**Kick-off: powered walking exoskeleton**

Rehabilitation clinics want people with complete spinal cord injury to stand and walk with free hands. Their present frames need crutches and strong arms. We will build a self-supporting powered walking exoskeleton, worn from the feet to the shoulders, that carries its own energy. The wearer's brain signals start each step.

**Targets**
- Three machines a year, at no more than €150,000 each in parts and shop time.
- Wearers are 1,650 to 1,800 mm tall: hip to knee 400 to 435 mm, knee to ankle 405 to 440 mm. They weigh up to 800 N, and are hoisted in from the front.
- It carries 800 N standing, also on one leg, and 800 N when the wearer hangs in the frame.
- It takes a 300 mm step every two seconds on level floors. Hips and knees bend to 90 degrees, so that the hoist can lower the wearer onto a seat. Rising from it is the hoist's work.
- When power fails, or the attendant presses stop, every joint holds. No single torn line may drop the wearer. The attendant can lower a joint by hand.
- 48 V supply, 3.5 kW at most. A session lasts one hour with 15 minutes of walking, in rooms up to 25 °C.
- At most 90 kg, for the clinics' hoists, which have two slings with 10 mm shackle pins. At most 700 mm wide, for their doors.
- It takes our cap of 16 electrodes, two muscle leads and two vibrating forearm sleeves. Leads on the wearer are isolated to IEC 60601-1. It senses where soles and back are touched.
- The wearer can't feel a pinch or a pressure point, so there must be none.

**Means.** We are a small rehabilitation-equipment maker with an assembly hall, a sewing room and a general machine shop. Within reach are foundries, forges, moulders, sheet-metal and tube shops, gear cutters, heat treaters, platers, 3D-printing bureaus and electronics assemblers.

The designer's answer:

**What one leg has to hold**

Standing on one leg sets most of the sizes. The wearer's 800 N and a machine budgeted at 70 kg put about 1,500 N on one foot. About 1,300 N of that sits above the stance hip. With the other leg in the air, it acts some 260 mm inside the hip's roll axis: 340 N·m. A 300 mm step moves the load 150 mm fore or aft of the hip: 195 N·m in pitch. On the ball of the foot, 172 mm ahead of the ankle, 1,500 N gives 258 N·m.

With a step every two seconds the foot is in the air for about one. In that second the knee bends and stretches by 60 degrees each way: 120 degrees/s on average, about 190 at the peak.

To balance without arms I want six powered axes in each leg and a trunk that leans: thirteen. An electric joint for 340 N·m needs a strain-wave reducer about 140 mm across and 3 kg, before its motor and a brake for power failure. Thirteen joints of that kind put the mass in the legs. Oil puts motors and pumps on the back, and a check valve holds a joint without current. I choose oil at 210 bar.

The basic actuator is a two-vane rotor, 24 mm in radius on an 11 mm hub. Opposed vanes cancel the side load. A 50 mm liner gives 21 N/mm² × 50 × (24² − 11²) = 478 N·m, or 430 after a tenth for friction. That covers the hip roll. Yaw and trunk get 40 mm liners at 140 bar, 229 N·m. The cost target decides the rest: all thirteen vane actuators share one 70 by 42 mm section, so end plates, bushes and hub seals are common.

Liners are 7075, with hard-anodised, honed chambers. Rotors and levers are 42CrMo4 at 38 HRC. Most rotors drive through 15 mm squares. At the hip roll each end takes 170 N·m, which would put 170,000 / (0.208 × 15³) = 242 MPa of shear into such a square. Twelve-lobed splines on a 17.6 mm core bring that to 160 MPa.

**A hip that bends in four places**

Hip pitch needs more than 105 degrees of travel. A single-vane actuator reaches that, but one vane gives half the torque per millimetre. It would need a 50 mm liner, add 25 mm to each side of the machine, and load its bushes with 21 × 50 × 13 = 13.6 kN.

I stack four two-vane stages instead, 65 mm apart, each moving 30 degrees. With 25 mm liners a stage's block is 53 mm wide and gives 215 N·m. The torques don't add along a chain, but the speeds do: 35 degrees/s each makes 140. Fed in parallel, the least loaded stage would run to its stop first, so toothed sectors of 65 mm pitch diameter keep the angles equal. A chain of small links in front helps to keep fingers and clothes off the teeth.

The price is more pieces, and a frame that outgrows the leg as the hip bends. The leg cuffs therefore slide 30 mm on their hoops.

**Knee, leg and ankle**

The knee must turn 90 degrees beside the leg. A cylinder on a crank loses a third of its arm at both ends of 100 degrees. Two 22 mm racks on a 20-tooth, module 2 pinion keep a 20 mm arm throughout: 21 × 380 mm² × 20 mm × 0.9 = 144 N·m. That holds one-legged stance to about 25 degrees of bend (1,400 N × 444 mm × sin 12.5° = 135 N·m), which is enough for walking.

Thigh and shank each have a slotted bar clamped by four M6 screws, with 52 and 44 mm of adjustment. The thigh bar is 19 mm thick. In one-legged stance the load passes about 165 mm inside it: 1,400 N × 165 mm = 231 N·m. At the upper M8 hole, (44 − 9) × 19² / 6 = 2,106 mm³ gives 110 MPa. Tripled at the hole's edge, that stays below 7075-T6's yield of about 500; fatigue must still be worked out.

At the ankle, one actuator for each axis would leave the other idle when a single axis is loaded. Two cylinders, 80 mm before and behind the axle and 30 mm outside the roll axis, share both motions. The full pitch takes up to 79 mm of stroke and the full roll 21. They have 102. Bore and rod are 18 and 10 mm, so each pulls 0.9 × 21 × 176 = 3.3 kN.

Under the shoe lie a six-axis force sensor, a sole plate with a sprung toe, and touch-sensing patches inside a rubber rim. More patches line the back.

**Three machines a year**

Casting or forging tools can't pay at this number. Links and housings are milled from 7075, with 8.5 mm corners in the deep pockets for a 16 mm cutter. The pack's side plates are laser-cut 6061, and its valve case is printed. The exception is the silicone skin cover: 23 in a machine justify one simple pressing mould.

**Oil, heat and hoses**

Two bought 0.6 cm³ gear pumps at 6,000 rpm displace 7.2 L/min, and I count on 6.3. Thirteen servo valves leak 0.15 each, which leaves 4.35. A hip and a knee at top speed use 3.4, an ankle 3.9.

Holding valves sit in two manifolds on the back, so a torn hose could still drop a joint. Each work hose therefore ends in a burst valve at its actuator. Hoses run behind the joints with their own slack, and printed combs grip them. Steady walking should put about 1.9 kW into the oil. The cooler sheds 60 W/K, so the oil settles 32 K above the room.

**From the sole upwards**

Each actuator is closed and tested on the bench, and its thrust rings are ground to the measured gap. A leg is built from foot to hip, and the screws that stack the hip column are driven from above. The pelvic plate joins the legs, and the backpack comes last. In service the battery lifts out after four screws, and each leg's sensor loom unplugs at the thigh.

**Against the brief**

- Cost: not costed; it must be priced before release. The common vane section, the absence of casting tools and the bought pumps and valves serve it.
- Leg lengths: met, 390 to 442 and 400 to 444 mm.
- Entry from the front: met. The waist shell's front swings aside, and the straps open in front.
- 800 N standing: met at the hip, where roll gives 430 N·m against 340 and pitch 215 against 195. The ankle is tight. With the load on the sole's centreline, 66 mm inside the roll axis, the rear cylinder must pull (258/0.08 + 99/0.03) / 2 = 3.26 kN of its 3.33 with the shank upright. With the shank leaning 15 degrees forwards, that cylinder's arm shrinks to about 74 mm and it needs about 3.4 kN: missed there by a little. The bore must grow to 20 mm: 0.9 × 21 × 236 = 4.46 kN. At top speed an ankle then wants 3.9 × 550 / 430 = 5.0 L/min of the 4.35, so it gets about an eighth slower. Until then the controller must keep the load off the ball of the foot in that pose, and must not let it move further in.
- 800 N hanging: four M5 screws take 200 N of shear each. No strap runs under the seat, so the wearer can slip down: thigh slings must be added and tested with the waist shell.
- Step: met on speed at the knee, with 210 degrees/s against 190. Not every axis can run at top speed at once, so a whole step's flow must be summed against the 4.35 L/min. Hands-free balance isn't shown: it must be simulated, then tried with a dummy.
- 90 degrees: met by the joints, 100 at hip and knee. Seated, the frame outgrows the leg by an estimated 50 mm and the cuffs slide only 30. Nor can a cuff slide across the leg: with four bends of 22.5 degrees the frame's knee comes 65 × (sin 22.5° + sin 45° + sin 67.5°) − 1.5 × 65 = 33 mm too far forward, and as much too low. Each hip column must stand 33 mm further back, and its thigh link reach forward by as much, which cancels both. The room under the yaw actuator and the cuffs' fit at smaller angles are to be checked.
- Holding and lowering by hand: the holding valves trap the oil, and relief knobs behind them lower a joint. Oil can still creep past the vane seals inside an actuator, so how slowly a loaded joint sinks is to be tested. Locked in mid-step the machine can topple, so slack hoist slings must stay on during walks to catch it. The jerk can reach twice the 1,500 N or more, so the slack must be short, and the catch is to be tested with a dummy. The hoists are known to take only 90 kg, or 883 N, so one rated for the catch is needed.
- Torn line: met for a work hose torn right through. A smaller leak doesn't shut the burst valve, set to about 1.5 times top flow, and the joint sinks: each actuator needs its own holding valve, with the relief knob behind it. Missed for the six short jumpers in each hip, which lie behind the burst valve. They are 630 bar hose, three times the working pressure, but with 250 bar fittings. Each must get a burst valve at both ends, for which room has to be found.
- 3.5 kW: not yet sure in steady running. Two motors at 35 A take 3.36 kW and the electronics about 0.1: only 1% is left, so the draw must be measured. While it runs up, a motor can draw 70 A, so short peaks can go above the limit. The motor controller must cap both together at the steady 3.36 kW. Whether the accumulator bridges the slower run-up is to be tested.
- Session: 816 Wh against an estimated 650 if the pumps stop between walks, with the oil at 57 °C. To be tested. Metal at that heat can burn skin that feels nothing, so hip actuators, knee blocks, ankle cylinders and hoses need insulating covers.
- Mass: met on the 70 kg budget. Even a tenth over stays below 90, but it must be weighed.
- Width: met, about 630 mm over the hip hoses.
- Slings: met, two 11 mm holes. The empty machine hangs about 5 degrees forward, because its centre of mass lies some 43 mm ahead of the eyes and 527 below.
- Cap, leads and sleeves: the bought amplifier and driver have the sockets, but isolation isn't met yet. The amplifier is specified as isolated; the sleeves' driver must be too, and both tested. Whether brain signals start steps reliably has to be tried with wearers.
- Touch: met, 12 patches under the soles and 11 on the back.
- Pinches and pressure points: missed for pinches, to be tested for pressure points. Pads cover the rivets, and a chain of links fences the teeth only in front. A sewn sleeve must enclose each hip column, with ribs that keep a pressing hand from pushing it into the teeth. The knee's stops need covers, and the cuffs' drag on the skin must be worked out, as roll and yaw turn 130 mm outside the wearer's hips.

One more limit is mine. The soles stand 30 mm apart, so one leg rolling inwards meets the other after about 1.5 degrees. The controller has to keep out of that pose.

The model that follows has none of these changes yet. All of them hold up its release. Can the clinics' hoists travel along on a walk, and take that catch?

design.py (build123d, millimetres) builds the pieces and their assembly, and ends with product, the parts list, where each made piece names the folder of its shop programs. Its other words: bodies: what moves as one, the first standing still; joins: how the copies of a body hold; joints: a tree, each at 0 in the pose drawn; stops: copies that meet at the end of a range; loops: pins that close a linkage; couples: gears, screws, belts and cables; springs: their two ends; cables: drawn only; order: each copy with the way it comes from, and how far; show: about six seconds of the product at work; carries: the load of its use; yearly: how many are made in a year; spec: the ratings, loads, sizes and flows of such a product; drives: what moves each axis; balances: it walks, flies, swims or balances. Part 1 of 6:

FILE: design.py
"""Walk Again exoskeleton: two hydraulic legs, pelvis, harness and backpack.

x points to the wearer's left, y backwards, z up. Each hip flexes through a column of four vane actuators that toothed sectors keep at
equal angles. Each knee is one hinge, turned by two hydraulic racks on a pinion; two cylinders work each ankle.
An outline is a list of corners (u, v) or (u, v, radius) on the two axes that lie across its extrusion.
"""

import functools
from math import acos, atan2, cos, degrees, hypot, pi, radians, sin, sqrt, tan

from build123d import *


# ---- Skeleton
ANKLE_X, KNEE_X, HIP_X, ROLL_X = 156, 215, 246, 220
ANKLE_Z, SHANK, THIGH, SHANK_SETTING, THIGH_SETTING = 120, 400, 390, 44, 52
STAGE_PITCH, HIP_STAGES = 65, 4
KNEE_Z = ANKLE_Z + SHANK
HIP_Z = KNEE_Z + THIGH
HIP_AXES = [HIP_Z + STAGE_PITCH * ((HIP_STAGES - 1) / 2 - k) for k in range(HIP_STAGES)]
PELVIS_Z, ROLL_Y, YAW_Y, TRUNK_Y = 1112, -15, 93, 226
HIP_RANGE, KNEE_RANGE, ROLL_RANGE, YAW_RANGE = (-20, 100), (0, 100), (-10, 25), (-15, 15)
ANKLE_PITCH_RANGE, ANKLE_ROLL_RANGE, TOE_RANGE, TRUNK_RANGE = (-15, 45), (-20, 20), (0, 25), (-5, 15)

# ---- Screws: ISO 273 clearance holes; heads to ISO 4762, ISO 10642 and ISO 7380 (across, high, key)
# Every metal thread is set with threadlocker, which also seals each piston on its rod
CLEAR = {3: 3.4, 4: 4.5, 5: 5.5, 6: 6.6, 8: 9}
CAP_HEAD = {3: (5.5, 3, 2.5), 4: (7, 4, 3), 5: (8.5, 5, 4), 6: (10, 6, 5), 8: (13, 8, 6)}
SUNK_HEAD = {4: (8.96, 2.48, 2.5), 5: (11.2, 3.1, 3), 6: (13.44, 3.72, 4)}
BUTTON_HEAD = {3: (5.7, 1.65, 2), 4: (7.6, 2.2, 2.5), 5: (9.5, 2.75, 3)}
TAPPED = {3: 8, 4: 12, 5: 12, 6: 15, 8: 16}  # depth of blind holes
COUNTERBORE, LEAD_IN, RUNNING, PRESS, NIP = 9.5, 0.5, 0.04, 0.06, 0.2
# Hardened ISO 8734 dowels locate each end plate, lever and fixed sector on its link: tight in the link, sliding in the other.
# They take the shear, 150 MPa at most in one-legged stance
COVER_PIN, LEVER_PIN, SECTOR_PIN, PIN_LENGTH, PIN_REACH, PIN_SEAT, PIN_FIT = 8, 6, 5, 14, 6, 9, 0.02

# ---- Vane actuator
BAR, RELIEF_BAR, EFFICIENCY = 210, 225, 0.9
LIGHT_BARS = (140, 150)  # the port reliefs of hip yaw and trunk keep these axes to a lower pressure
LONG, WIDE, NARROW = 50, 40, 25  # liners: hip roll (430 N m; one-legged stance takes 340), trunk and hip yaw, hip pitch
BLOCK_DEPTH, BLOCK_HEIGHT, BLOCK_CORNER, COVER = 70, 42, 6, 14
VANE_R, HUB_R, VANE, VANE_ROOT, VANE_PLAY = 24, 11, 8, 8.2, 0.1
SEAL_WIDTH, SEAL_DEPTH = 3.2, 2.5  # PTFE seals round each vane and in each land
CHAMBER_ANGLE, CHAMBER_CORNER, LAND_ANGLE = 32, 5.2, 65
CROSS_DRILL, CROSS_ANGLE, CROSS_OFFSET = 2.4, 36, 4
# Every rotor and lever is hardened and tempered to 38 HRC, for the corners and flanks of its square or spline
JOURNAL, SQUARE, SQUARE_PLAY, CLOCKING, TAIL, ROTOR_BORE, ROTOR_WEB = 20, 15, 0.05, 12, 7, 6.8, 18
BUSH_D, BUSH_LENGTH, BUSH_SEAT = 23, 10, 10.3  # ISO 3547 plain bush 20 x 23 x 10
HUB_SEAL, SEAL_ROOM, LIP_BORE = 25, 2.2, 20.2
# The levers bear on thrust rings, each ground to its measured gap less 0.02, so that the rotor's cheeks never touch the end plates.
CHEEK_PLAY, END_PLAY = 0.12, 0.02
GROOVE, GROOVE_WIDTH, GROOVE_DEPTH = (52.6, 35, 12), 2.1, 1.15  # for a 1.5 mm O-ring
TIES = [(y, z) for y in (-29, 29) for z in (-15, 15)]
TIE_SINK, DOWEL, DOWEL_REACH, END_DOWEL, DOWELS = 5.5, 4, 5, 12, [(y, z) for z in (-6, 6) for y in (-31, 31)]
PORTS, PORT_DEPTH, PORT_DRILLINGS = [(-14.8, 14.4), (14.8, 14.4)], 10.5, [(-15, 13.6), (15, 13.6)]
# M5 fittings: bonded seal (across, thick), banjo eye (across, high), and from an eye's middle to the end of its ferrule
BONDED_SEAL, BANJO_EYE, FERRULE_D, EYE_TAIL, NIPPLE, FUSE = (9, 1), (10, 10), 8, 21, 22, 11
EYE_PITCH, FEED_ANGLE, BANJO_BOLTS = BONDED_SEAL[1] + BANJO_EYE[1], 22, (18.5, 29.5, 40.5)  # bolts: for one, two and three eyes
CYLINDER_STUD = 4
MOUNT_Y, ENCODER_HEAD, HEAD_SCREWS = 21.5, 18.5, [(-10, 17), (10, 17)]
CODE_DISC, DISC_THICKNESS, DISC_GAP, HEAD_EARS = 39, 1.5, 0.3, 7
LEVER, LEVER_GAP, LEVER_HUB, LEVER_DROP, LEVER_FOOT, LEVER_SCREW_Y = 10, 1.5, 14, 35, 8, 26
LEVER_OUTLINE = [(13.9, 1.5), (17, -27, 3.2), (31, -27, 1.5), (31, -35)]
LEVER_WINDOW = [(5.5, -15, 3.2), (9, -28, 3.2)]
# The hip roll drives through splines of round lobes, which a 4 mm cutter mills on end. One-legged stance puts 170 N m on each:
# 160 MPa of shear in the rotor's run-out groove, and a peak of 400 MPa tension in the hub, both in steel of 38 HRC
SPLINE_LOBES, SPLINE_ROOT, SPLINE_TIP, SPLINE_FLUTE, SPLINE_PLAY = 12, 17.7, 19.8, 2.1, 0.01
RUN_OUT, RUN_OUT_D, ROLL_LEVER, ROLL_HUB, ROLL_FOOT = 2, 17.6, 14, 15, 10
ROLL_LEVER_OUTLINE = [(14.9, 1.5), (18, -25, 3.2), (32, -25, 1), (32, -35)]
ROLL_LEVER_WINDOW = [(5.5, -17, 3.2), (8, -26, 3.2)]
# The lower yaw lever bears the whole weight along its axis. A toe under the block widens its foot to 30, on two rows of screws
LEVER_TOE, LEVER_TOE_SCREWS = (20, 44, 6), [(-18, -13), (-18, 13)]
STAGE_PLATE = STAGE_PITCH - LEVER_DROP - BLOCK_HEIGHT / 2
PLATE_DEPTH, PLATE_EAR = 74, 14
STOP_LENGTH, STOP_SEAT, STOP_SCREWS, OVERRUN = 28, 4, [(-7.5, -10), (7.5, -10)], 0.5
MODULE, TEETH, ADDENDUM, BACKLASH, SECTOR = 2.5, 26, 2.3, 0.16, 6
SECTOR_SCREW_Y, SECTOR_PIN_Y, SECTOR_EAR, SECTOR_Z = 32, 39.5, 44.5, (BLOCK_HEIGHT + STAGE_PLATE) / 2
SECTOR_FORK = [(18, -21.5), (37, -8, 6), (37, 10, 8), (SECTOR_EAR, 21, 4), (SECTOR_EAR, 30, 3)]
SECTOR_GAP = [(27, 40), (27, -1, 8), (9, -16, 8)]

# ---- Guard chain: three links a stage run down the column's inner edge, and keep hands and clothes off the sectors
GUARD_LINK, GUARD_MOUNT, GUARD_EYE, GUARD_WAIST, GUARD_WIDTH, GUARD_SEAT = 23.5, 22, 10, 7, 14, 16
GUARD_TONGUE, GUARD_PLAY, GUARD_RELIEF, GUARD_CORNER, GUARD_PIN = 6, 0.4, 7.5, 2.2, 18

# ---- Hip housing, from the middle of the seat that the column hangs on
HOUSING_Z = HIP_AXES[0] + BLOCK_HEIGHT / 2
DECK = PELVIS_Z - LEVER_DROP - HOUSING_Z
HOUSING_REAR, HOUSING_TOP, HOUSING_TIP, CHEEK_X, HOUSING_SEAT, POCKET_FLOOR = 43.5, 108, -89, 52, 20, 28
CAP_WALL = (-88.5, -77.5)  # the right housing rises round the end of the roll axis
HOUSING_PLAN = [(-60, HOUSING_REAR, 4), (-60, -86, 8), (-2, -124, 44), (CHEEK_X, -98, 10), (CHEEK_X, HOUSING_REAR, 2)]
HOUSING_ARCH = [(8, 96, 4), (11, 64, 5.5), (45, 64), (45, 0), (-SECTOR_EAR, 0), (-SECTOR_EAR, 24, 10.5), (-78, 18, 26), (-97, HOUSING_TIP, 3), (-128, HOUSING_TIP)]
HOUSING_SIDE = {"left": [*HOUSING_ARCH, (-128, 34), (-86, 96, 24)],
                "right": [*HOUSING_ARCH, (-128, 10), (CAP_WALL[0], 62, 10.5), (CAP_WALL[0], HOUSING_TOP, 3), (-72, HOUSING_TOP, 6), (-58, 96, 10.5)]}
HOUSING_APRON = [(-70, 36), (-39, 21, 10.5), (-39, -3, 10), (-21, -38, 80), (-6, HOUSING_TIP, 8), (42, HOUSING_TIP, 8), (54, 24), (54, 56)]
HOUSING_FRONT = {"left": [*HOUSING_APRON, (26, 100), (-70, 100)],
                 "right": [*HOUSING_APRON, (21, HOUSING_TOP, 30), (-52, HOUSING_TOP, 18), (-62, DECK), (-70, DECK)]}
ROLL_BAY = {"left": [(-80, -130), (0, -130), (0, -82, 4), (20, -82, 8.5), (20, 60), (-80, 60)],
            "right": [(-80, CAP_WALL[1]), (20, CAP_WALL[1], 8.5), (20, 60), (-80, 60)]}
APRON_HOLES = {"left": [(-27, 28, 20, -90), (29, 27, 20, -90), (27, -12, 16, -70), (24, -58, 16, -70), (-13, -6, 10.5, -70), (-5, -42, 8.5, -70), (12, 64, 13, -95)],
               "right": [(-36, 34, 20, -88), (-12, 50, 8.5, -90), (-20, 0, 8.5, -70)]}  # x, z, diameter, floor
CHEEK_POCKETS, CHEEK_HOLES = [(-42, 42), (4, 42)], [(-80, 30, 13), (-65, 52, 8.5), (-19, 52, 8.5)]  # holes: y, z, diameter
# Screws for the covers of the finished machine, each on a spot face: (y, z, face) in the cheek, (x, z, face) in the apron
CHEEK_SCREWS = [(-66, 74, 35), (-40, 74, 35), (0, 74, 35)]
APRON_SCREWS, SPOT_FACE = {"left": [(4, 4, -115), (9, -28, -113)], "right": []}, 10.5
DECK_POCKETS = [(-8, 6, 40, 18), (-16, -42, 44, 22)]  # x, y, width, depth
LEDGE_HOLE = (36, 49, 10.5, 29)  # in the ledge behind the cheek: x, z, diameter, floor
CAP_OUTLINE, CAP, CAP_SEAT, CAP_SCREWS = [(9, -18, 2), (22, -8, 2), (22, 8, 2), (9, 18, 2)], 5, 1.8, [(u, z) for u in (-12, 12) for z in (-8, 8)]
BOSS_FLATS, BOSS_LENGTH, BOSS_STUD = 32, 18, 12

# ---- Hip yoke and pelvic plate, from the height of the roll axes
YOKE_WIDTH, YOKE_FLANGE, YOKE_TONGUE = 64, 12, 14
YOKE_POCKET = (32, 48, 6)
PAD_Y, RIB, RIB_Y, PELVIC_FLANGE = YAW_Y + BLOCK_HEIGHT / 2, 14, 170, 16
PELVIC_INNER = [(75, RIB_Y, 150), (172, PAD_Y, 20), (255, PAD_Y, 2)]
PELVIC_RIB = [(255, PAD_Y + RIB, 2), (176, PAD_Y + RIB, 12), (79, RIB_Y + RIB, 164)]
PELVIC_OUTER = [(255, 140, 16), (150, 212, 160), (52, 228, 14), (38, 263, 8)]
PELVIC_PROFILE = [(85, 34, 40), (150, 17, 30), (184, 34, 8), (255, 34, 6)]
RIB_HOLES = [(x, 21) for x in (-72, -46, 46, 72)]
EDGE_POCKETS = [(58, 104, 212), (110, 150, 194), (156, 194, 170), (200, 236, 145)]  # in the flange's rim: from x, to x, floor
WAIST_BRACKET_SCREWS = [(x, z) for x in (-22, 22) for z in (-21, 21)]

# ---- Knee, from its axis in the plane of the racks. Oil pushes the front rack down to bend it, and the rear one to stretch it
KNEE_IN, KNEE_OUT, KNEE_TOP, KNEE_DEPTH, KNEE_CORE = -22, 23, 76, 86, (16, 74)  # core under the ribs: outer face, depth
KNEE_SIDE = [(18, -76, 12), (KNEE_DEPTH / 2, -46, 20), (KNEE_DEPTH / 2, KNEE_TOP)]
KNEE_FRONT = [(KNEE_IN, KNEE_TOP), (KNEE_IN, -76), (-12, -76, 6), (KNEE_OUT, -45, 12), (KNEE_OUT, KNEE_TOP)]
RIB_PITCH, RIB_GAP = 22, 12
RIB_GAPS, RIB_SCREWS = [RIB_PITCH * (k - 1.5) for k in range(5)], [(y, RIB_PITCH * (k - 1)) for y in (-27, 27) for k in range(5)]
KNEE_SEAT, SEAT_WIDTH, SEAT_END, KNEE_BOLTS = -19, 44, 27.5, [(0, 38), (0, 64)]
KNEE_MODULE, PINION_TEETH, PINION_WIDTH, KNEE_BACKLASH, HEX_DRIVE, HEX_CORNER = 2, 20, 22, 0.12, 21, 0.8
PINION_R, RACK_PITCH = KNEE_MODULE * PINION_TEETH / 2, pi * KNEE_MODULE
RACK_Y, RACK_BORE, RACK_FLOOR, RACK_HEAD, RACK_GAPS, RACK_LIFT = 22.5, 22, -47, (19.5, 28.5), range(-7, 3), 6 * RACK_PITCH
RACK_GROOVE = (14.5, 22.5, 3.2)  # ISO 7425-1
SHAFT_HEAD, KNEE_BUSH, BUSH_FLANGE, GEAR_PLAY, SHAFT_END, CIRCLIP = 40, 46, (50, 1.5), 0.5, 27, (19, 1.2, 1.3)  # DIN 471: groove, ring, width
HUB_SCREWS, HUB_PINS, HUB_CIRCLE, HUB_SINK, HUB_PIN = (60, 120, 240, 300), (0, 180), 14, 6.2, 32
PLUG_THREAD, PLUG_SPIGOT, PLUG_FLANGE, PLUG_D, PLUG_FLATS = 24, 7, 5, 31, 27
KNEE_ENCODER, KNEE_ENCODER_SCREWS = (44, 9), [(-18, 0), (18, 0)]
KNEE_LEVER, LEVER_PLATE = 10, [(38, -41, 4), (-6, -41, 20), (-30, 0, 30), (-76, 8, 6), (-76, 50, 6)]

# ---- Thigh, from the face that meets the hip's column, and shank, from the ankle
THIGH_TOP, WEB_X = HIP_AXES[-1] - LEVER_DROP, KNEE_X + KNEE_SEAT
LINK_PLATE, SLIDER, SLIDER_WIDTH, WEB_WIDTH = 15, 19, 52, 84  # the slider's inner face lies beside the wearer's thigh
THIGH_PLATE = [(-45, WEB_WIDTH / 2), (54, WEB_WIDTH / 2, 31)]
THIGH_WEB = [(-45, -5), (-45, -22), (WEB_X - HIP_X, -22), (WEB_X - HIP_X, -130), (-36, -130, 8), (-33, -70, 120), (-27, -LINK_PLATE, 8.2), (0, -LINK_PLATE), (0, -5)]
THIGH_FLANK = [(SLIDER_WIDTH / 2, -130, 14), (SLIDER_WIDTH / 2, -66, 60), (WEB_WIDTH / 2, -30, 20), (WEB_WIDTH / 2, 0)]
SLIDER_OUTLINE = [(SEAT_WIDTH / 2, SEAT_END, 10), (SEAT_WIDTH / 2, 82, 60), (SLIDER_WIDTH / 2, 108, 60), (SLIDER_WIDTH / 2, 235, 12)]
CUP_X, CUP, CUP_CORNER, CUP_BORE, CUP_DEPTH, THIGH_DEPTH, CARRIER_POST, CUP_SEAT = 6, 46, 9, 40, 89, 97, 88, 5
CUP_SCREWS = [(x, y) for x in (-17.5, 17.5) for y in (-17.5, 17.5)]
CLAMP_Y, THIGH_CLAMPS, SHANK_CLAMPS = 14, (664, 692), (392, 420)
CLAMP_PLATE, KEY, KEY_Z, KEY_SEAT = (52, 46, 6), (8, 7, 50), sum(THIGH_CLAMPS) / 2, 4  # DIN 6885 key
SHANK_HEAD, SHANK_HEAD_END, SHANK_LINK, SHANK_WIDTH, SHANK_BAND = 16, 337, 24, 48, 58
HEAD_X = KNEE_X + KNEE_IN - BUSH_FLANGE[1] - KNEE_LEVER - SHANK_HEAD
ARCH_INSIDE, ARCH_OUTSIDE, ARCH_TIP = 23, 42, -48
SHANK_OUTLINE = [(-42, -14, 30), (-35, ARCH_TIP, 2), (-23, ARCH_TIP, 2), (-23, 30, 8.5), (23, 30, 8.5), (23, ARCH_TIP, 2), (35, ARCH_TIP, 2), (42, -14, 30), (42, 90, 200),
                 (24, 172, 100), (24, 217, 10), (67, 260, 15), (67, 285, 15), (29, 285, 12), (29, 316, 2), (-29, 316, 2),
                 (-29, 268, 30), (-67, 242, 15), (-67, 223, 15), (-22, 180, 50), (-4, 108, 70), (-42, 40, 40)]
SHANK_FRONT = [(-12, -50), (12, -50), (12, 196, 80), (20, 246, 80), (20, 318), (-2, 318), (-12, 274, 60), (-12, 178, 80), (-4.5, 136, 80), (-4.5, 60, 20), (-12, 43, 6)]
SHANK_POCKET, SHANK_WEB = [(-2, 142, 8.5), (21, 142, 8.5), (14, 184, 8.5), (-15, 184, 8.5)], 10
HORN_POCKET = [(-14, 190, 8.5), (8, 190, 8.5), (30, 258, 8.5), (-20, 258, 8.5), (-34, 216, 8.5)]
# The pointed plate fences the ankle's encoder and leads; the cheek stands over the rear cylinder's rod. Spacers: bore, outside, length
ANKLE_PLATE, PLATE_SPACER, PLATE_POSTS = 5, (5.3, 12, 30), [(-8, 60), (-8, 76)]
ANKLE_PLATE_OUTLINE = [(-36, -22, 14), (44, -22, 14), (44, 68, 24), (-34, 166, 4)]
CHEEK, CHEEK_SPACER, CHEEK_POSTS = 6, (5.3, 12, 45), [(8, 132), (22, 110)]
CHEEK_OUTLINE = [(-12, 166, 5), (24, 166, 20), (64, 106, 70), (44, 30, 3), (26, 86, 90), (-10, 118, 30)]
COMB, COMB_SCREW_X, COMB_SLOT, COMB_MOUTH, COMB_ROW = (54, 27, 10), 22, 5.8, 1, 7.5
COMB_LANES = [(x, 6 + COMB_ROW * row) for row in range(3) for x in (-13.5, -4.5, 4.5, 13.5)]
HIP_COMB, THIGH_COMB = (23, 26), -2

# ---- Ankle and foot, from the point where the ankle's axes cross
CROSS_WIDTH, CROSS_BELOW, WASHER = 28, 16, 1
ROLL_PIN, ROLL_SPIGOT, ROLL_PIN_ENDS, ROLL_BUSH = 14, 12, (13, 41), 16  # f7 journals in ISO 3547 bushes 14 x 16 x 15
PUCK_SCREWS = [(x, z) for x in (-8, 8) for z in (-8, 8)]
BRACKET_IN, BRACKET_OUT, BRACKET_BOSS, AXLE_HEAD, AXLE_PLAY = -40, -26, -18, (25, 3), 0.3
BRACKET_OUTLINE = [(10, 33, 14), (26, 15, 24), (60, 11, 40), (96, 11, 16), (96, -24, 16), (31, -28, 8.5), (31, -48, 20), (46, -63, 8), (46, -83)]
BRACKET_WINDOW, DRIFT_HOLE = [(14, -26, 8.5), (19, -60, 8.5)], 10.5
ANKLE_PAD, ANKLE_PAD_Z = (44, 40, 3), 0
CYLINDER_X, CYLINDER_Y, HORN, HORN_X = 30, 80, 30, -12
CYLINDER_EYES = {"front": ((-52, 233), (-CYLINDER_Y, -5)), "rear": ((52, 269), (CYLINDER_Y, -5))}
# Spherical plain bearing GEH 10, ISO 12240-1 series G. Its ring bears in full to 18 degrees of tilt, and overhangs the ball a little
# beyond that, at a third of its rating; the post's shoulder and the washer are narrow enough for 25.
BALL, BALL_BORE, BALL_WIDTH, RACE_D, EYE_WIDTH, EYE_D, EYE_SHANK, EYE_BLEND = 18, 10, 12, 22, 7, 28, 14, 5.2
RACE_SEAT = RACE_D - 0.04  # a press fit
POST_SPIGOT, POST_DEPTH, POST_COLLAR, POST_PRESS, POST_SHOULDER, POST_WASHER = 14, 23, 18, 0.05, 12, (4.3, 12, 1)
HORN_SPIGOT, HORN_COLLAR = 18, 21  # the lever posts reach further out than the rod posts, and are stouter at the root
# Under the shoe. The soles pass each other by 30.
HEEL_X, FOOT_X, SOLE_X = 68, 76, 90
OUTSOLE, SKIN, FOOT_PLATE, SENSOR_HEIGHT, SENSOR_D = 2, 5, 8, 14, 80
SOLE_Z = OUTSOLE + SKIN
SHOE_Z = SOLE_Z + FOOT_PLATE + SENSOR_HEIGHT
SHOE_WIDTH, SOLE_WIDTH, HEEL_Y, INSTEP_Y, SENSOR_Y = 124, 150, 78, -130, -20
HEEL_FLAT, HEEL_R, INSTEP_R, INSTEP_WIDTH, INSTEP_SCREW = 44, 26, 28, 20, 5
SHOE_OUTLINE = [(SHOE_WIDTH / 2, -147, 6), (SHOE_WIDTH / 2, 46, 4), (39, 46, 8.2), (39, HEEL_Y - 18), (14, HEEL_Y)]
BRACKET_SCREWS, BRACKET_SCREW_X = (-36, -12, 12, 36), (BRACKET_IN + BRACKET_BOSS) / 2
SENSOR_TOP = [(x, y) for x in (-14, 14) for y in (-14, 14)]
SENSOR_BASE = [(x, y) for x in (-23, 23) for y in (-23, 23)]
TOE_Y, TOE_PIN, TOE_PIN_LENGTH, KNUCKLE, KNUCKLE_R, KNUCKLE_TOP, TOE_PLAY = -172, 8, 30, 16, 9, 24, 0.1
TOE_JOINT, TOE_EDGE, LUG_X = TOE_Y + KNUCKLE_R, TOE_Y - 14, (40, SOLE_WIDTH / 2 - KNUCKLE)
SOLE_OUTLINE = [(SOLE_WIDTH / 2, TOE_JOINT + TOE_PLAY), (SOLE_WIDTH / 2, 126, 24)]
SOLE_POCKETS = [(35, 80, 54, 72), (36, -118, 44, 38)]  # x, y, width, length
TOE_OUTLINE = [(66, -232, 28), (SOLE_WIDTH / 2, TOE_EDGE - 4), (SOLE_WIDTH / 2, TOE_JOINT), (LUG_X[1], TOE_JOINT), (LUG_X[1], TOE_EDGE, 3.2)]
TOE_TREAD = [(x, min(y, TOE_Y), *radius) for x, y, *radius in TOE_OUTLINE]
TOE_LEAF, TOE_LEAF_WIDTH, TOE_LEAF_ENDS, TOE_PRELOAD = 0.5, 60, (-202, -134), 0.4
TOE_SCREWS = [(x, -143) for x in (-20, 20)]

# ---- Ankle cylinder, downwards from its upper eye
BORE, ROD, STROKE, CLOSED, EYE_REACH, LOCK_NUT = 18, 10, 102, 204, 28, (16, 5)
STUD, STUD_THREAD, STUD_PITCH, PISTON_THREAD, RELIEF = 10, 10, 1.25, 8, 2
BARREL_D, COLLAR_D, BARREL_END, BORE_END, CYLINDER_PORTS, PORT_FLAT = 21.5, 28, 163, 36, (35, 148), 13.2
PORT_TURNS = {"front": 102, "rear": -80}  # the ports face each other, so that the hoses lie between the cylinders
GLAND_THREAD, GLAND_SPIGOT, GLAND_FLANGE, GLAND_D, GLAND_FLATS = 20, 8, 6, 27, 22
PISTON, PISTON_TOP = 10, BORE_END
# Grooves: diameter, lower flank, width. ISO 7425-1 for the piston's glide ring, ISO 7425-2 for the rod seal
PISTON_GROOVE, ROD_GROOVE, WIPER_GROOVE = (13.1, -5, 2.2), (14.9, 4, 2.2), (14.8, -4.5, 3.7)
SEAL_SQUEEZE = 0.4

# ---- Cuffs, made to each wearer's measure: centre x and y, shell radius, shell bottom and top, heights of strap and hoop, x and y of the hoop's seat
CUFFS = {"Upper thigh": (90, -8, 80, 720, 800, 765, 765, HIP_X - 40, WEB_WIDTH / 2),
         "Lower thigh": (90, -8, 68, 602, 670, 628, 648, WEB_X - 7.5, SLIDER_WIDTH / 2),
         "Calf": (84, 0, 59, 398, 472, 448, 455, HEAD_X + SHANK_HEAD / 2, SHANK_WIDTH / 2),
         "Shin": (82, 4, 50, 274, 336, 304, 320, ANKLE_X, SHANK_WIDTH / 2)}
# Each metal shell hangs on two shoulder screws in a slot, and rides up on its hoop when the frame grows longer than the leg at the hip
CUFF_FLOAT, CUFF_PLAY, SHOULDER_SCREW = 30, 0.3, (6, 12, 1.8, 7)  # screw: shoulder, head, the head's height, the thread's length
# The two bridges at the slot's ends bear the whole pull of the strap, so these shells are stouter than the waist's
CUFF_SHELL, SLOT_PLAY, CUFF_RIVET_HOLE = 5, 0.5, 4.3  # rolling narrows slot and holes on the inner face
TAB_ANGLES = {"Upper thigh": -10, "Lower thigh": -8, "Calf": -14, "Shin": -8}
SHELL, PADDING, WEBBING, STRAP_WIDTH, STRAP_END = 3, 6, 2, 38, 9
HOOK_TAPE, LOOP_REACH, LOOP_WIRE = 4, 19.5, 3  # hook and loop halves together; from a loop's rivets to its bar
SHELL_ARC, STRAP_START, RIVET_ANGLE, RIVET_Z = 226, 86, 76, 11
HOOP, HOOP_HEIGHT, HOOP_SEAT, HOOP_SCREW_Z, HOOP_SLIDE_Z, RIVET_FLAT = 8, 24, 11, 6, 6.5, 0.15
TAB_WIDTH, TAB_THICKNESS, TAB_RIM, TAB_TIP = 34, 1.5, 3.5, 26
TAB_LENGTHS = {"Upper thigh": 105, "Lower thigh": 105, "Calf": 95, "Shin": 90, "Waist": 108}
WAIST_Y, WAIST_Z, WAIST_HEIGHT, WAIST_STRAPS = -10, 985, 155, {1103: 7, 1053: 19}  # strap height: angle of its tab
WAIST_FRONT_R, WAIST_SIDE_R, WAIST_ANGLE, WAIST_LAND, WAIST_FLAT = 190, 72, 36, 4, 20
WAIST_BACK_R, WAIST_GAP, WAIST_SADDLE = 97, 2, 46
WAIST_SCREWS = [(x, z) for x in (-37, 37) for z in (-20, 20)]
WAIST_STUDS = [(share, z) for left, z in ((0.84, 1131), (0.75, 1078), (0.75, 1026)) for share in (0.04, left)]  # share of the front, height
WAIST_LAP, WAIST_HINGE, WAIST_LOOP = 16, 44, 44  # degrees round the corners: to a strap's end on the back, its rivets in the shell, and its loop

# ---- Skin: patches of seven hexagonal cells
CELL, PATCH_PITCH, PATCH_TURN, SKIN_BOARD, SKIN_LEAD = 26, 71, 19.1, 0.8, 3
PATCH_ROW, PATCH_ROOM = PATCH_PITCH * sqrt(3) / 2, 1.06
CELL_HOLLOW, FORCE_PADS, FORCE_FILM, FORCE_STUD = 2.2, [(-7, -5.5), (7, -5.5), (4.6, 5.2)], 0.3, 2.4
SOLE_PATCHES = [(s * PATCH_ROW / 2, -17 + PATCH_PITCH * (k + s / 4)) for s in (-1, 1) for k in (-1, 0, 1)]
BACK_PATCHES = [(PATCH_PITCH * (k - (n - 1) / 2), 1371 + row * PATCH_ROW) for row, n in ((-1, 4), (0, 3), (1, 4)) for k in range(n)]

# ---- Backpack, in the product's frame; behind the wearer
TRUNK_Z = PELVIS_Z + PELVIC_FLANGE / 2 + BLOCK_HEIGHT / 2
PACK_X, PACK_FRONT, PACK_REAR, PACK_TOP, PACK_PLATE, SIDE_PLATE = 150, 135, 342, 1498, 8, 5
SHELF_Z, SHELF, DECK_Z, DECK_FRONT, BACK_BOTTOM = 1250, 10, 1366, 256, 1246
SPINE_SCREWS = [(x, y) for x in (-36, 36) for y in (-20, 20)]
SHELF_SCREWS, DECK_SCREWS, BACK_SCREWS, FRONT_SCREWS = (150, 222, 325), (268, 326), (1280, 1380, 1475), (-100, 0, 100)
# The slings hook into the front corners, and a notch lets two hands grip the battery's ends
SIDE_OUTLINE = [(127, 1247, 3), (354, 1247, 8), (354, 1500, 8), (328, 1500, 6), (328, 1454, 14), (264, 1454, 14), (264, 1500, 6),
                (123, 1500, 8), (123, 1272, 3), (127, 1268, 3)]
SIDE_WINDOW = [(234, 1261, 4), (343, 1261, 4), (343, 1352, 8), (234, 1352, 8)]
SIDE_OPENINGS = [(186, 1310, 38, 72), (186, 1398, 38, 80), (254, 1410, 56, 56), (322, 1410, 28, 56)]  # y, z, width, height
SHELF_WINDOWS = [(-94, 186, 80, 70), (-94, 267, 80, 22), (94, 254, 80, 46), (-4, 168, 76, 36), (0, 226, 48, 40)]  # x, y, width, depth
LIFTING_EYE, SHACKLE_HOLE, CABLE_HOLE = (143, 1487), 11, (160, 1470)
GENERATOR_X, GENERATOR_Y, GENERATOR_Z = -44, PACK_FRONT + 40, (1302, 1384)
CARRIER, CARRIER_SIZE, MOTOR_PILOT, PUMP_PILOT = 38, 80, 40, 22
CARRIER_FLANGE, CARRIER_STEP = 14, [(23, -50), (50, -50), (50, 50), (23, 50)]
MOTOR_SCREWS = [(y, z) for y in (-32, 32) for z in (-32, 32)]
PUMP_SCREWS, CARRIER_SCREWS = [(0, -28), (0, 28)], [(x, z) for x in (8, 30) for z in (-22, 22)]
TANK_AT, TANK_D, TANK_WALL, TANK_TUBE, TANK_CAP, TANK_SPIGOT = (74, 176), 70, 2, 211, 31, 9
TANK_SCREWS, TANK_PORTS, RETURN_AT, THERMOSTAT_AT, DROP_TUBE = [(-20, -14), (20, -14)], (-13, 13), (0, 21), (0, -21), 110
# The reservoir is filled to its lid and bled. A bladder takes up the changes of volume, so no air touches the oil.
BLADDER, LID_STUD = (28, 190, 1), 7
SUCTION_PORT, SUCTION_FACE, SUCTION_Z, SUCTION_ADAPTER, WELL_Y = 14, 26, 14.5, 16, 4
PORT_STUD, PORT_THREAD, ADAPTER_EYE, ADAPTER_TAIL = 12, 16.5, 15, 26  # M12 x 1.5 and M14 x 1.5, ISO 9974
MANIFOLD, MANIFOLD_AT, STATIONS = (143, 54, 60), (76.5, 313), [17.5 * k for k in range(-3, 4)]
GALLERIES, GALLERY_D = {"pressure": (0, 50.5), "pilot": (0, 33), "return": (6, 16)}, 10.5
OIL_WAY, LOAD_WAY, RETURN_WAY, SHOULDER_Z = 3.2, 4.2, 5.2, 42
SENSOR_Z, SENSOR_LENGTH, SENSOR_STUD, SENSOR_WAY = 9, 14, 4.5, 2.4
WORK_X, SERVO_Y, LOAD_Y, VALVE_SCREW_Y, PILOT_PORT, MANIFOLD_SCREWS = 4.5, 10, 17, 17, (4.5, -3.5), [(-48, -6), (39.5, -6)]
# Cartridges, in both long faces of each station: thread, bore, height, and how far each goes in and stands out
LOCK_VALVE, PORT_RELIEF, CARTRIDGE_STUD = (10, 8.5, 33, 21, 7), (8, 6.5, 20.5, 15.5, 14), 5.5
SERVO_VALVE, SERVO_COIL, PILOT_COIL, SAFETY_BODY = (17, 42, 9), 22, 34, 36
REAR_PLATE, CASE, CASE_AT, CASE_WALL, CASE_BOSS = 8, (128, 116, 30), (28, 1437), 2.4, 7
VALVE_BOARD, VALVE_BOARD_X, BOARD = (58, 96), (-30, 30), 1.6
VALVE_BOARD_SCREWS = [(x, y) for x in (-24.5, 24.5) for y in (-43.5, 43.5)]
VALVE_PLUGS = {"24 V": (-14, 43), "computer": (14, 43), "leg board": (-22, 20), "coil": (-22, 11)}
ENCODER_PLUGS, SERVO_PLUGS = [(24, 22 - 9 * k) for k in range(3)], [(5.9 * k, -43.5) for k in range(-3, 4)]
PRESSURE_PLUGS = [(7 * k, -19 + 10 * (k % 2)) for k in range(-3, 4)]
CASE_SCREWS = [(x, y) for x in (-60, 60) for y in (-54, 54)]
LEG_BOARD, LEG_BOARD_SCREWS, LEG_BOARD_X, LEG_BOARD_Z, CUP_LID = (30, 80), [(0, -35), (0, 35)], -8, 47, 8
LEG_PLUGS = [*[(x, y) for y in (-20, -13, -6) for x in (-7, 7)], (0, -27)]  # six sensors, then the bus
LOOM_OUTLET, LOOM_NUT = (20, 18), 2.5
# The harness rests on the end stops of two size 15 miniature guides. The shoulders push it up as the trunk leans forward,
# so that it never squeezes the spine; leaning back only slackens its straps.
GUIDE_X, GUIDE_Z, GUIDE_HEIGHT, HARNESS_RANGE, HARNESS_PLATE = 70, 1350, 16, (0, 60), 5
RAIL, RAIL_STOP, RAIL_SEAT, RAIL_SCREWS = (15, 10, 148), 5, 5.5, (-40, 40, 80)
CARRIAGE, CARRIAGE_SCREWS = (32, 12, 58), [(x, z) for x in (-12.5, 12.5) for z in (-12.5, 12.5)]
HARNESS_Y = PACK_FRONT - PACK_PLATE - GUIDE_HEIGHT - HARNESS_PLATE
HARNESS_OUTLINE = [(112, 1256, 10), (128, 1222, 6), (PACK_X, 1222, 6), (PACK_X, 1281, 6), (100, 1296, 20), (100, 1468, 10), (121, 1481, 6), (121, PACK_TOP, 6)]
BACK_WINDOWS = [(-112, 1345, 50, 140), (112, 1380, 50, 200), (27, 1350, 50, 150), (-76, 1469, 62, 34), (56, 1469, 38, 34)]  # x, z, width, height
COOLER_FEET, COOLER_CORE, FAN, COOLER_WINDOW = 30, 50, (120, 38), (-101, 1434, 58, 100)
FILTER_BOSS, FILTER_PORTS = 6, [(90, 12), (115, 40), (115, 62), (115, 84)]  # outlets, then inlets: angle, height
# Each end of the harness is looped round a bar and sewn back on itself; two screws on spacers hold the bar, and none pierces the webbing.
HARNESS_BAR, BAR_EDGE, HARNESS_WEB, SHOULDER_BAR, CHEST_BAR = (14, 6), 2, 3, (80, 1491, 64), (140, 1251.5, 42)  # bars: x, z, span of the screws
HARNESS_SCREWS = [(side * x, z) for side in (-1, 1) for s in (-0.5, 0.5)
                  for x, z in ((SHOULDER_BAR[0] + s * SHOULDER_BAR[2], SHOULDER_BAR[1]), (CHEST_BAR[0], CHEST_BAR[1] + s * CHEST_BAR[2]))]
SHOULDER_LOOP = [(HARNESS_Y - 2, 1500), (HARNESS_Y - 2, 1481), (HARNESS_Y - 12, 1481, 5), (HARNESS_Y - 20, 1496, 6), (HARNESS_Y - 60, 1496), (HARNESS_Y - 60, 1500)]
CHEST_LOOP = [(148, HARNESS_Y - 2), (130, HARNESS_Y - 2), (130, HARNESS_Y - 12, 5), (145.5, HARNESS_Y - 20, 6), (148.5, HARNESS_Y - 60), (152.5, HARNESS_Y - 60)]
SHOULDER_PATH = [(-142, 1292), (-142, 1322, 40), (-124, 1428, 40), (-62, 1502, 70), (HARNESS_Y, 1502, 4), (HARNESS_Y, 1481)]
SHOULDER_ROOT, SHOULDER_LEAN, SHOULDER_WEB = 15, 0.27, 25  # the narrow strap: its middle at the chest strap, and how it leans outwards
SHOULDER_PAD = [(73, 1408), (105, 1478), (105, 1510), (55, 1510), (55, 1478), (25, 1420)]
CHEST_PATH = [(0, -142), (34, -142, 40), (108, -124, 30), (154, -78, 40), (164, 0, 80), (150, HARNESS_Y, 4), (130, HARNESS_Y)]
CHEST_TOP, CHEST_FALL, CHEST_WIDTH = 1313, 0.35, 25
BUCKLE, BUCKLE_PLUG, BUCKLE_MOUTH, LADDER = (54, 32, 11), 16, 5, (22, 33, 8)  # length, width, thickness
SHOULDER_BUCKLE, SHOULDER_LADDER, CHEST_BUCKLE, CHEST_LADDERS = 1362, 1400, (1, 0.5), [(2, 0.5), (3, 0.6)]  # heights; legs of the path, and shares of them
BATTERY, BATTERY_Y, BATTERY_SCREWS, REAR_SCREWS = (299.6, 84, 120), 296, (20, 66), (1400, 1480)
SKIN_SHEET, SKIN_SCREWS = 2, [(s * PATCH_PITCH, z) for s in (-1, 1) for z in (1276, 1467)]
SKIN_OUTLINE = [(122, 1269), (130, 1282), (148, 1282, 4), (148, 1474, 4)]
# Boxed units: size, the frame plate that carries each, and its place on that plate
UNITS = {"Computer": ((130, 62, 76), "back", (-76, 1462)),
         "Gyroscope unit": ((38, 38, 24), "back", (14, 1462)),
         "Accumulator": ((36, 36, 190), "shelf", (128, 158)),
         "Oil filter": ((36, 36, 96), "shelf", (128, 204)),
         "Relief valve": ((54, 32, 76), "shelf", (-80, 239)),
         "Oil cooler": ((124, 290, COOLER_FEET + COOLER_CORE + FAN[1]), "rear", (-101, 1410)),
         "Stop station": ((48, 48, 36), "rear", (121, 1437)),
         "Motor controller": ((80, 130, 24), "right", (186, 1350)),
         "Power switch unit": ((80, 80, 28), "left", (186, 1312)),
         "EEG amplifier": ((80, 66, 22), "left", (186, 1400)),
         "Feedback driver": ((60, 36, 18), "right", (214, 1450))}


# ======== Features

def polar(radius, angle):
    return radius * cos(radians(angle)), radius * sin(radians(angle))


def both_sides(half):
    """A whole outline from the half that lies at positive u."""
    return [*half, *[(-u, *rest) for u, *rest in reversed(half)]]


def both_ends(half):
    """A whole outline from the half that lies at positive v."""
    return [*half, *[(u, -v, *rest) for u, v, *rest in reversed(half)]]


def outline(corners):
    """A sketch through the corners, rounded where a corner has a radius."""
    points = [Vector(*c[:2]) for c in corners]
    if sum(a.cross(b).Z for a, b in zip(points, points[1:] + points[:1])) < 0:
        return outline(corners[::-1])
    turns = []
    for k, (corner, point) in enumerate(zip(corners, points)):
        back, on = (points[k - 1] - point).normalized(), (points[(k + 1) % len(points)] - point).normalized()
        radius, half = corner[2] if len(corner) > 2 else 0, acos(back.dot(on)) / 2
        crown = point + (back + on).normalized() * (radius / sin(half) - radius) if radius else None
        turns.append((point + back * (radius / tan(half)), crown, point + on * (radius / tan(half))))
    with BuildSketch() as sketch:
        with BuildLine():
            for k, (start, crown, end) in enumerate(turns):
                if (turns[k - 1][2] - start).length > 1e-6:
                    Line(turns[k - 1][2], start)
                if crown is not None:
                    ThreePointArc(start, crown, end)
        make_face()
    return sketch.sketch


def oblong(width, height, radius=0, at=((0, 0),)):
    with BuildSketch() as sketch:
        with Locations(*at):
            RectangleRounded(width, height, radius) if radius else Rectangle(width, height)
    return sketch.sketch


def disc(diameter, at=((0, 0),)):
    with BuildSketch() as sketch:
        with Locations(*at):
            Circle(diameter / 2)
    return sketch.sketch


def hexagon(flats, at=((0, 0),), turn=0):
    with BuildSketch() as sketch:
        with Locations(*at):
            RegularPolygon(flats / 2, 6, major_radius=False, rotation=turn)
    return sketch.sketch


def slots(width, low, high, places):
    """Upright slots with their end centres at low and high."""
    with BuildSketch() as sketch:
        with Locations(*[(u, (low + high) / 2) for u in places]):
            SlotCenterToCenter(high - low, width, rotation=90)
    return sketch.sketch


def along(axis, start, end, sketch, mode=Mode.ADD):
    """Extrudes a sketch from start to end on an axis. Its u and v are y and z on "x", x and z on "y", x and y on "z"."""
    plane, way = {"x": (Plane.YZ, Vector(1, 0, 0)), "y": (Plane.XZ, Vector(0, 1, 0)), "z": (Plane.XY, Vector(0, 0, 1))}[axis]
    extrude(Location(way * min(start, end)) * plane.location * sketch, abs(end - start), dir=way, mode=mode)


def cut(axis, start, end, sketch):
    along(axis, start, end, sketch, Mode.SUBTRACT)


def trim(axis, sketch, reach=2000):
    """Keeps what lies inside the sketch, seen along the axis."""
    along(axis, -reach, reach, sketch, Mode.INTERSECT)


def holes(axis, start, end, diameter, at=((0, 0),)):
    cut(axis, start, end, disc(diameter, at))


def turned(axis, profile, at=((0, 0),), mode=Mode.ADD):
    """Revolves a profile of (radius, place on the axis) about each of the lines at."""
    for u, v in at:
        origin, radial, way = {"x": ((0, u, v), (0, 1, 0), (1, 0, 0)), "y": ((u, 0, v), (1, 0, 0), (0, 1, 0)),
                               "z": ((u, v, 0), (1, 0, 0), (0, 0, 1))}[axis]
        plane = Plane(origin, radial, Vector(radial).cross(Vector(way)))
        revolve(plane * outline(profile), Axis(origin, way), mode=mode)


def sink(axis, face, inward, top, bore, at=((0, 0),)):
    """A 90 degree countersink or lead-in, from diameter top on the face down to the bore."""
    floor = face + inward * (top - bore) / 2
    turned(axis, [(0, face), (top / 2, face), (bore / 2, floor), (0, floor)], at, Mode.SUBTRACT)


def sunk_holes(axis, face, back, size, at):
    holes(axis, face, back, CLEAR[size], at)
    sink(axis, face, 1 if back > face else -1, SUNK_HEAD[size][0], CLEAR[size], at)


def mount_screws(liner):
    """Where an actuator is screwed to the link above it: (along its axis, across)."""
    return [(s * (liner + COVER) / 2, y) for s in (-1, 1) for y in (-MOUNT_Y, MOUNT_Y)]


def lever_width(liner):
    return ROLL_LEVER if liner == LONG else LEVER


def lever_x(liner):
    return liner / 2 + COVER + LEVER_GAP + lever_width(liner) / 2


def lever_screws(liner):
    """Where an actuator's levers are screwed to the link below it: (along its axis, across)."""
    return [(s * lever_x(liner), y) for s in (-1, 1) for y in (-LEVER_SCREW_Y, LEVER_SCREW_Y)]


def plate_edge(liner):
    return lever_x(liner) + LEVER / 2 + TAIL - SECTOR


def cover_pins(liner):
    return [(s * (liner + COVER) / 2, 0) for s in (-1, 1)]


def lever_pins(liner):
    return [(s * lever_x(liner), 0) for s in (-1, 1)]


def stop_screws():
    """Before and behind the axis, so that a link serves either leg."""
    return both_ends(STOP_SCREWS)


def pin_seats(axis, face, depth, pin, at):
    """Reamed holes that dowels are pressed into."""
    holes(axis, face, face + depth, pin - PIN_FIT, at)


def sector_holes(liner):
    """Threads and dowel seats for a fixed sector, in the inner edge of a plate whose underside is z = 0."""
    holes("x", -plate_edge(liner), TAPPED[4] - plate_edge(liner), 4, [(s * SECTOR_SCREW_Y, STAGE_PLATE / 2) for s in (-1, 1)])
    pin_seats("x", -plate_edge(liner), PIN_SEAT, SECTOR_PIN, [(s * SECTOR_PIN_Y, STAGE_PLATE / 2) for s in (-1, 1)])

def eared_plate(liner):
    """The plan of a plate that carries a fixed sector."""
    edge, side = plate_edge(liner), PLATE_DEPTH / 2
    return outline(both_ends([(-edge, SECTOR_EAR), (PLATE_EAR - edge, SECTOR_EAR), (PLATE_EAR + 12 - edge, side, 10.5), (edge, side, 8)]))


def lever_holes(liner, top, depth):
    """Threads and dowel seats for an actuator's levers and its stop, downwards from the face top."""
    holes("z", top, top - depth, 5, lever_screws(liner) + stop_screws())
    pin_seats("z", top, -min(depth, STAGE_PLATE), LEVER_PIN, lever_pins(liner))


def comb_holes(face, x, z):
    holes("y", face, face - TAPPED[4] * face / abs(face), 4, [(x + s * COMB_SCREW_X, z) for s in (-1, 1)])


def hoop_holes(cuff, origin_x, origin_z, faces=(-1, 1)):
    *_, z, x, y = CUFFS[cuff]
    for face in faces:
        holes("y", face * y, face * (y - TAPPED[5]), 5, [(x - origin_x, z - origin_z + s * HOOP_SCREW_Z) for s in (-1, 1)])


# ======== Vane actuator and chain stages: the axis is x

def chambers():
    """Two opposed sector chambers, parted by lands that seal on the hub."""
    centre, land = Vector(polar(VANE_R - CHAMBER_CORNER, CHAMBER_ANGLE)), Vector(polar(HUB_R, LAND_ANGLE))
    reach = land - centre
    leave = degrees(atan2(reach.Y, reach.X)) % 360 - degrees(acos(CHAMBER_CORNER / reach.length))
    corner = [centre + Vector(polar(CHAMBER_CORNER, a)) for a in (CHAMBER_ANGLE, (CHAMBER_ANGLE + leave) / 2, leave)]
    with BuildSketch() as sketch:
        with BuildLine():
            ThreePointArc(*corner)
            Line(corner[-1], land)
            mirror(about=Plane.XZ)
            CenterArc((0, 0), VANE_R, -CHAMBER_ANGLE, 2 * CHAMBER_ANGLE)
            mirror(about=Plane.YZ)
            for start in (LAND_ANGLE, 180 + LAND_ANGLE):
                CenterArc((0, 0), HUB_R, start, 180 - 2 * LAND_ANGLE)
        make_face()
    return sketch.sketch


def make_liner(width):
    with BuildPart() as liner:
        along("x", -width / 2, width / 2, oblong(BLOCK_DEPTH, BLOCK_HEIGHT, BLOCK_CORNER))
        cut("x", -width / 2, width / 2, chambers())
        cut("x", -width / 2, width / 2, oblong(SEAL_WIDTH, 2 * (HUB_R + SEAL_DEPTH)))
        holes("x", -width / 2, width / 2, CLEAR[5], TIES)
        if width >= LONG:  # four short dowels at each end share the hip roll's torque
            for side in (-1, 1):
                holes("x", side * width / 2, side * (width / 2 - END_DOWEL + DOWEL_REACH - 1), DOWEL, DOWELS)
        else:
            holes("x", -width / 2, width / 2, DOWEL, DOWELS[:2])
    return liner.part


def cover_blank():
    """What both end plates share: hub seal pocket and face groove inside, bush seat outside, a wall between them, dowel holes and mounting threads.
    Edges on the sealing face stay sharp: a chamfer would let oil past the vanes."""
    width, height, radius = GROOVE
    along("x", 0, COVER, oblong(BLOCK_DEPTH, BLOCK_HEIGHT, BLOCK_CORNER))
    outer, inner = (oblong(width + s * GROOVE_WIDTH, height + s * GROOVE_WIDTH, radius + s * GROOVE_WIDTH / 2) for s in (1, -1))
    cut("x", 0, GROOVE_DEPTH, outer - inner)
    holes("x", 0, SEAL_ROOM, HUB_SEAL)
    holes("x", COVER, COVER - BUSH_SEAT, BUSH_D)
    sink("x", COVER, -1, BUSH_D + 2 * LEAD_IN, BUSH_D)
    holes("z", BLOCK_HEIGHT / 2, BLOCK_HEIGHT / 2 - PIN_REACH - 1, COVER_PIN + PIN_FIT, [(COVER / 2, 0)])
    holes("x", 0, COVER, LIP_BORE)
    holes("x", 0, DOWEL_REACH + 1, DOWEL + PIN_FIT, DOWELS)  # blind, so that the dowels are shut in
    holes("z", BLOCK_HEIGHT / 2, BLOCK_HEIGHT / 2 - TAPPED[5] - 2, 5, [(COVER / 2, y) for y in (-MOUNT_Y, MOUNT_Y)])


def make_port_plate():
    with BuildPart() as plate:
        cover_blank()
        holes("x", 0, COVER, CLEAR[5], TIES)
        holes("x", COVER, COVER - TIE_SINK, COUNTERBORE, TIES)
        holes("x", COVER, COVER - PORT_DEPTH, 5, PORTS)
        holes("x", 0, COVER - PORT_DEPTH, CROSS_DRILL, PORT_DRILLINGS)
    return plate.part


def make_end_plate():
    with BuildPart() as plate:
        cover_blank()
        holes("x", 0, COVER, 5, TIES)
        holes("x", COVER, COVER - TAPPED[3] - 1, 3, HEAD_SCREWS)
    return plate.part


def rotor_end(width, tail):
    """Half of the rotor as turned, from the tip to the vanes. The tip ends just inside what it carries, so that a screw there clamps."""
    shoulder, cheek, r = width / 2 + COVER + LEVER_GAP, width / 2 - CHEEK_PLAY, (JOURNAL - RUNNING) / 2
    face = shoulder + lever_width(width) - NIP
    seat = [(r - LEAD_IN, face + tail), (r, face + tail - LEAD_IN)]
    if width == LONG and tail:  # the splined lever passes over it
        core = RUN_OUT_D / 2
        seat = [(core - LEAD_IN, face + tail), (core, face + tail - LEAD_IN), (core, face), (r - LEAD_IN, face), (r, face - LEAD_IN)]
    return [(0, face + tail), *seat, (r, cheek), (VANE_R - VANE_PLAY, cheek)]


def rotor_profile(width):
    """The longer, inner end carries a sector or an encoder ring."""
    return rotor_end(width, 0) + [(r, -x) for r, x in reversed(rotor_end(width, TAIL))]


def spline(play=0):
    """Lobes and flutes of tangent arcs, grown by the play."""
    step, far, reach = 180 / SPLINE_LOBES, SPLINE_ROOT / 2 + SPLINE_FLUTE, SPLINE_TIP / 2 + SPLINE_FLUTE
    flute = Vector(polar(far, step))
    lobe = Vector((reach ** 2 - far ** 2) / (2 * (reach - flute.X)), 0)
    flank = flute + (lobe - flute).normalized() * (SPLINE_FLUTE - play)
    half = degrees(atan2(flank.Y, flank.X))
    with BuildSketch() as sketch:
        with BuildLine():
            for angle in (2 * step * k for k in range(SPLINE_LOBES)):
                before, after, beyond = (polar(flank.length, angle + a) for a in (-half, half, 2 * step - half))
                ThreePointArc(before, polar(SPLINE_TIP / 2 + play, angle), after)
                ThreePointArc(after, polar(SPLINE_ROOT / 2 + play, angle + step), beyond)
        make_face()
    return sketch.sketch


def rotor_bore(tip):
    """How deep an end of the rotor is drilled for lightness: short of the cross drillings, and within a drill's reach."""
    return min(tip - ROTOR_WEB / 2, 7 * ROTOR_BORE)


def vanes():
    hub, rise = HUB_R - VANE_PLAY, VANE / 2 + VANE_ROOT
    centre = Vector(sqrt((hub + VANE_ROOT) ** 2 - rise ** 2), rise)
    root = centre.normalized() * hub
    with BuildSketch() as sketch:
        with BuildLine():
            Polyline((VANE_R + 1, 0), (VANE_R + 1, VANE / 2), (centre.X, VANE / 2))
            RadiusArc((centre.X, VANE / 2), root, VANE_ROOT)
            mirror(about=Plane.YZ)
            ThreePointArc(root, (0, hub), (-root.X, root.Y))
            mirror(about=Plane.XZ)
        make_face()
    return sketch.sketch


def seal_legs(width):
    """The slots down both sides of a vane, seen from its tip."""
    return oblong(2 * SEAL_DEPTH, SEAL_WIDTH, 1.4, [(s * width / 2, 0) for s in (-1, 1)])


def make_rotor(width):
    shoulder, core = width / 2 + COVER + LEVER_GAP, RUN_OUT_D / 2
    face = shoulder + lever_width(width) - NIP
    with BuildPart() as rotor:
        turned("x", rotor_profile(width))
        trim("x", vanes())
        for side, tip in ((1, face), (-1, face + TAIL)):
            if width == LONG:
                groove = [(HUB_R, shoulder), (core, shoulder, RUN_OUT / 2), (core, shoulder + RUN_OUT, RUN_OUT / 2), (HUB_R, shoulder + RUN_OUT)]
                turned("x", [(r, side * x, *radius) for r, x, *radius in groove], mode=Mode.SUBTRACT)
                cut("x", side * (shoulder + RUN_OUT / 2), side * tip, disc(JOURNAL + 4) - spline())
            if (start := face if width == LONG else shoulder) < tip:
                cut("x", side * start, side * tip, disc(JOURNAL + 4) - oblong(SQUARE - SQUARE_PLAY, SQUARE - SQUARE_PLAY))
            holes("x", side * tip, side * (tip - rotor_bore(tip)), ROTOR_BORE)
            if start < tip:
                holes("x", side * tip, side * (tip - TAPPED[8]), 8)
            cut("y", side * (VANE_R - SEAL_DEPTH), side * VANE_R, oblong(width, SEAL_WIDTH))
            cut("y", side * (HUB_R - VANE_PLAY), side * VANE_R, seal_legs(width))
            with Locations(Location((side * CROSS_OFFSET, 0, 0), (90 + side * CROSS_ANGLE, 0, 0))):
                Cylinder(CROSS_DRILL / 2, 3 * HUB_R, mode=Mode.SUBTRACT)  # links opposite chambers
    return rotor.part


def make_thrust_ring():
    """Greased, between end plate and lever."""
    return make_ring(LIP_BORE, 2 * LEVER_HUB, LEVER_GAP - END_PLAY)


def square_hole(clocking=CLOCKING):
    """Clocked so that the vanes stand mid-chamber at mid-travel."""
    return [(*polar(SQUARE / sqrt(2), 45 - clocking + 90 * k), 0.8) for k in range(4)]


def make_lever(clocking):
    with BuildPart() as lever:
        along("x", -LEVER / 2, LEVER / 2, outline(both_sides(LEVER_OUTLINE)) + disc(2 * LEVER_HUB))
        cut("x", -LEVER / 2, LEVER / 2, outline(square_hole(clocking)))
        cut("x", -LEVER / 2, LEVER / 2, outline(both_sides(LEVER_WINDOW)))
        holes("z", -LEVER_DROP, LEVER_FOOT - LEVER_DROP, CLEAR[5], [(0, s * LEVER_SCREW_Y) for s in (-1, 1)])
        holes("z", -LEVER_DROP, LEVER_FOOT - LEVER_DROP, LEVER_PIN + PIN_FIT)
    return lever.part


def make_thrust_lever():
    (length, width, height), plain = LEVER_TOE, make_lever(0)
    with BuildPart() as lever:
        add(plain)
        along("x", -LEVER / 2 - length, -LEVER / 2, oblong(width, height, 0, [(0, height / 2 - LEVER_DROP)]))
        holes("z", -LEVER_DROP, height - LEVER_DROP, 6, LEVER_TOE_SCREWS)
    return lever.part


def roll_spline():
    return Rot(0, 0, -CLOCKING) * spline(SPLINE_PLAY)


def make_roll_lever():
    half = ROLL_LEVER / 2
    with BuildPart() as lever:
        along("x", -half, half, outline(both_sides(ROLL_LEVER_OUTLINE)) + disc(2 * ROLL_HUB))
        cut("x", -half, half, roll_spline())
        for side in (-1, 1):
            sink("x", side * half, -side, JOURNAL, RUN_OUT_D)  # clears the flank of the rotor's run-out groove
        cut("x", -half, half, outline(both_sides(ROLL_LEVER_WINDOW)))
        holes("z", -LEVER_DROP, ROLL_FOOT - LEVER_DROP, CLEAR[6], [(0, s * LEVER_SCREW_Y) for s in (-1, 1)])
        holes("z", -LEVER_DROP, ROLL_FOOT - LEVER_DROP, LEVER_PIN + PIN_FIT)
    return lever.part


def make_stage_plate(liner):
    with BuildPart() as plate:
        along("z", 0, STAGE_PLATE, eared_plate(liner))
        cut("z", 0, STAGE_PLATE, oblong(liner - 2, 13, 6, [(0, s * 24) for s in (-1, 1)]))
        sunk_holes("z", STAGE_PLATE, 0, 5, mount_screws(liner))
        pin_seats("z", 0, STAGE_PLATE, COVER_PIN, cover_pins(liner))
        lever_holes(liner, STAGE_PLATE, STAGE_PLATE)
        sector_holes(liner)
    return plate.part


def make_stop(limits, stages=1):
    """A roof under an actuator. One flank or the other meets the block just past each end of the range,
    so that neither the wearer's joint nor vanes or timing teeth take an overrun"""
    low, high = limits[0] / stages - OVERRUN, limits[1] / stages + OVERRUN
    flat, half = BLOCK_DEPTH / 2 - BLOCK_CORNER, BLOCK_HEIGHT / 2
    underside = [(flat, high), (-half * tan(radians(high - low) / 2), low), (-flat, low)]
    roof = [(p.X, LEVER_DROP + p.Y) for p in (Vector(y, -half).rotate(Axis.Z, -angle) for y, angle in underside)]
    with BuildPart() as stop:
        along("x", -STOP_LENGTH / 2, STOP_LENGTH / 2, outline([(roof[-1][0], 0), (roof[0][0], 0), *roof]))
        holes("z", 0, STOP_SEAT, CLEAR[5], STOP_SCREWS)
        holes("z", STOP_SEAT, LEVER_DROP, COUNTERBORE, STOP_SCREWS)
    return stop.part


def toothed_fan(first, count):
    """A fan of involute teeth, 20 degree pressure angle, anticlockwise from the tooth at the angle first."""
    pitch, step = MODULE * TEETH / 2, 360 / TEETH
    base, tip, root = pitch * cos(radians(20)), pitch + ADDENDUM, pitch - 1.3 * MODULE
    involute = lambda r: tan(acos(base / r)) - acos(base / r)
    half = lambda r: degrees((pi * MODULE - BACKLASH) / (4 * pitch) + involute(pitch) - involute(r))
    with BuildSketch() as sketch:
        with BuildLine():
            for k in range(count):
                angle = first + k * step
                for side in (-1, 1):
                    ThreePointArc(*[polar(r, angle + side * half(r)) for r in (base, pitch, tip)])
                Line(polar(tip, angle - half(tip)), polar(tip, angle + half(tip)))
                if k:
                    ThreePointArc(polar(base, angle - step + half(base)), polar(root, angle - step / 2), polar(base, angle - half(base)))
            Polyline(polar(base, first - half(base)), (0, 0), polar(base, angle + half(base)))
        make_face()
    return sketch.sketch
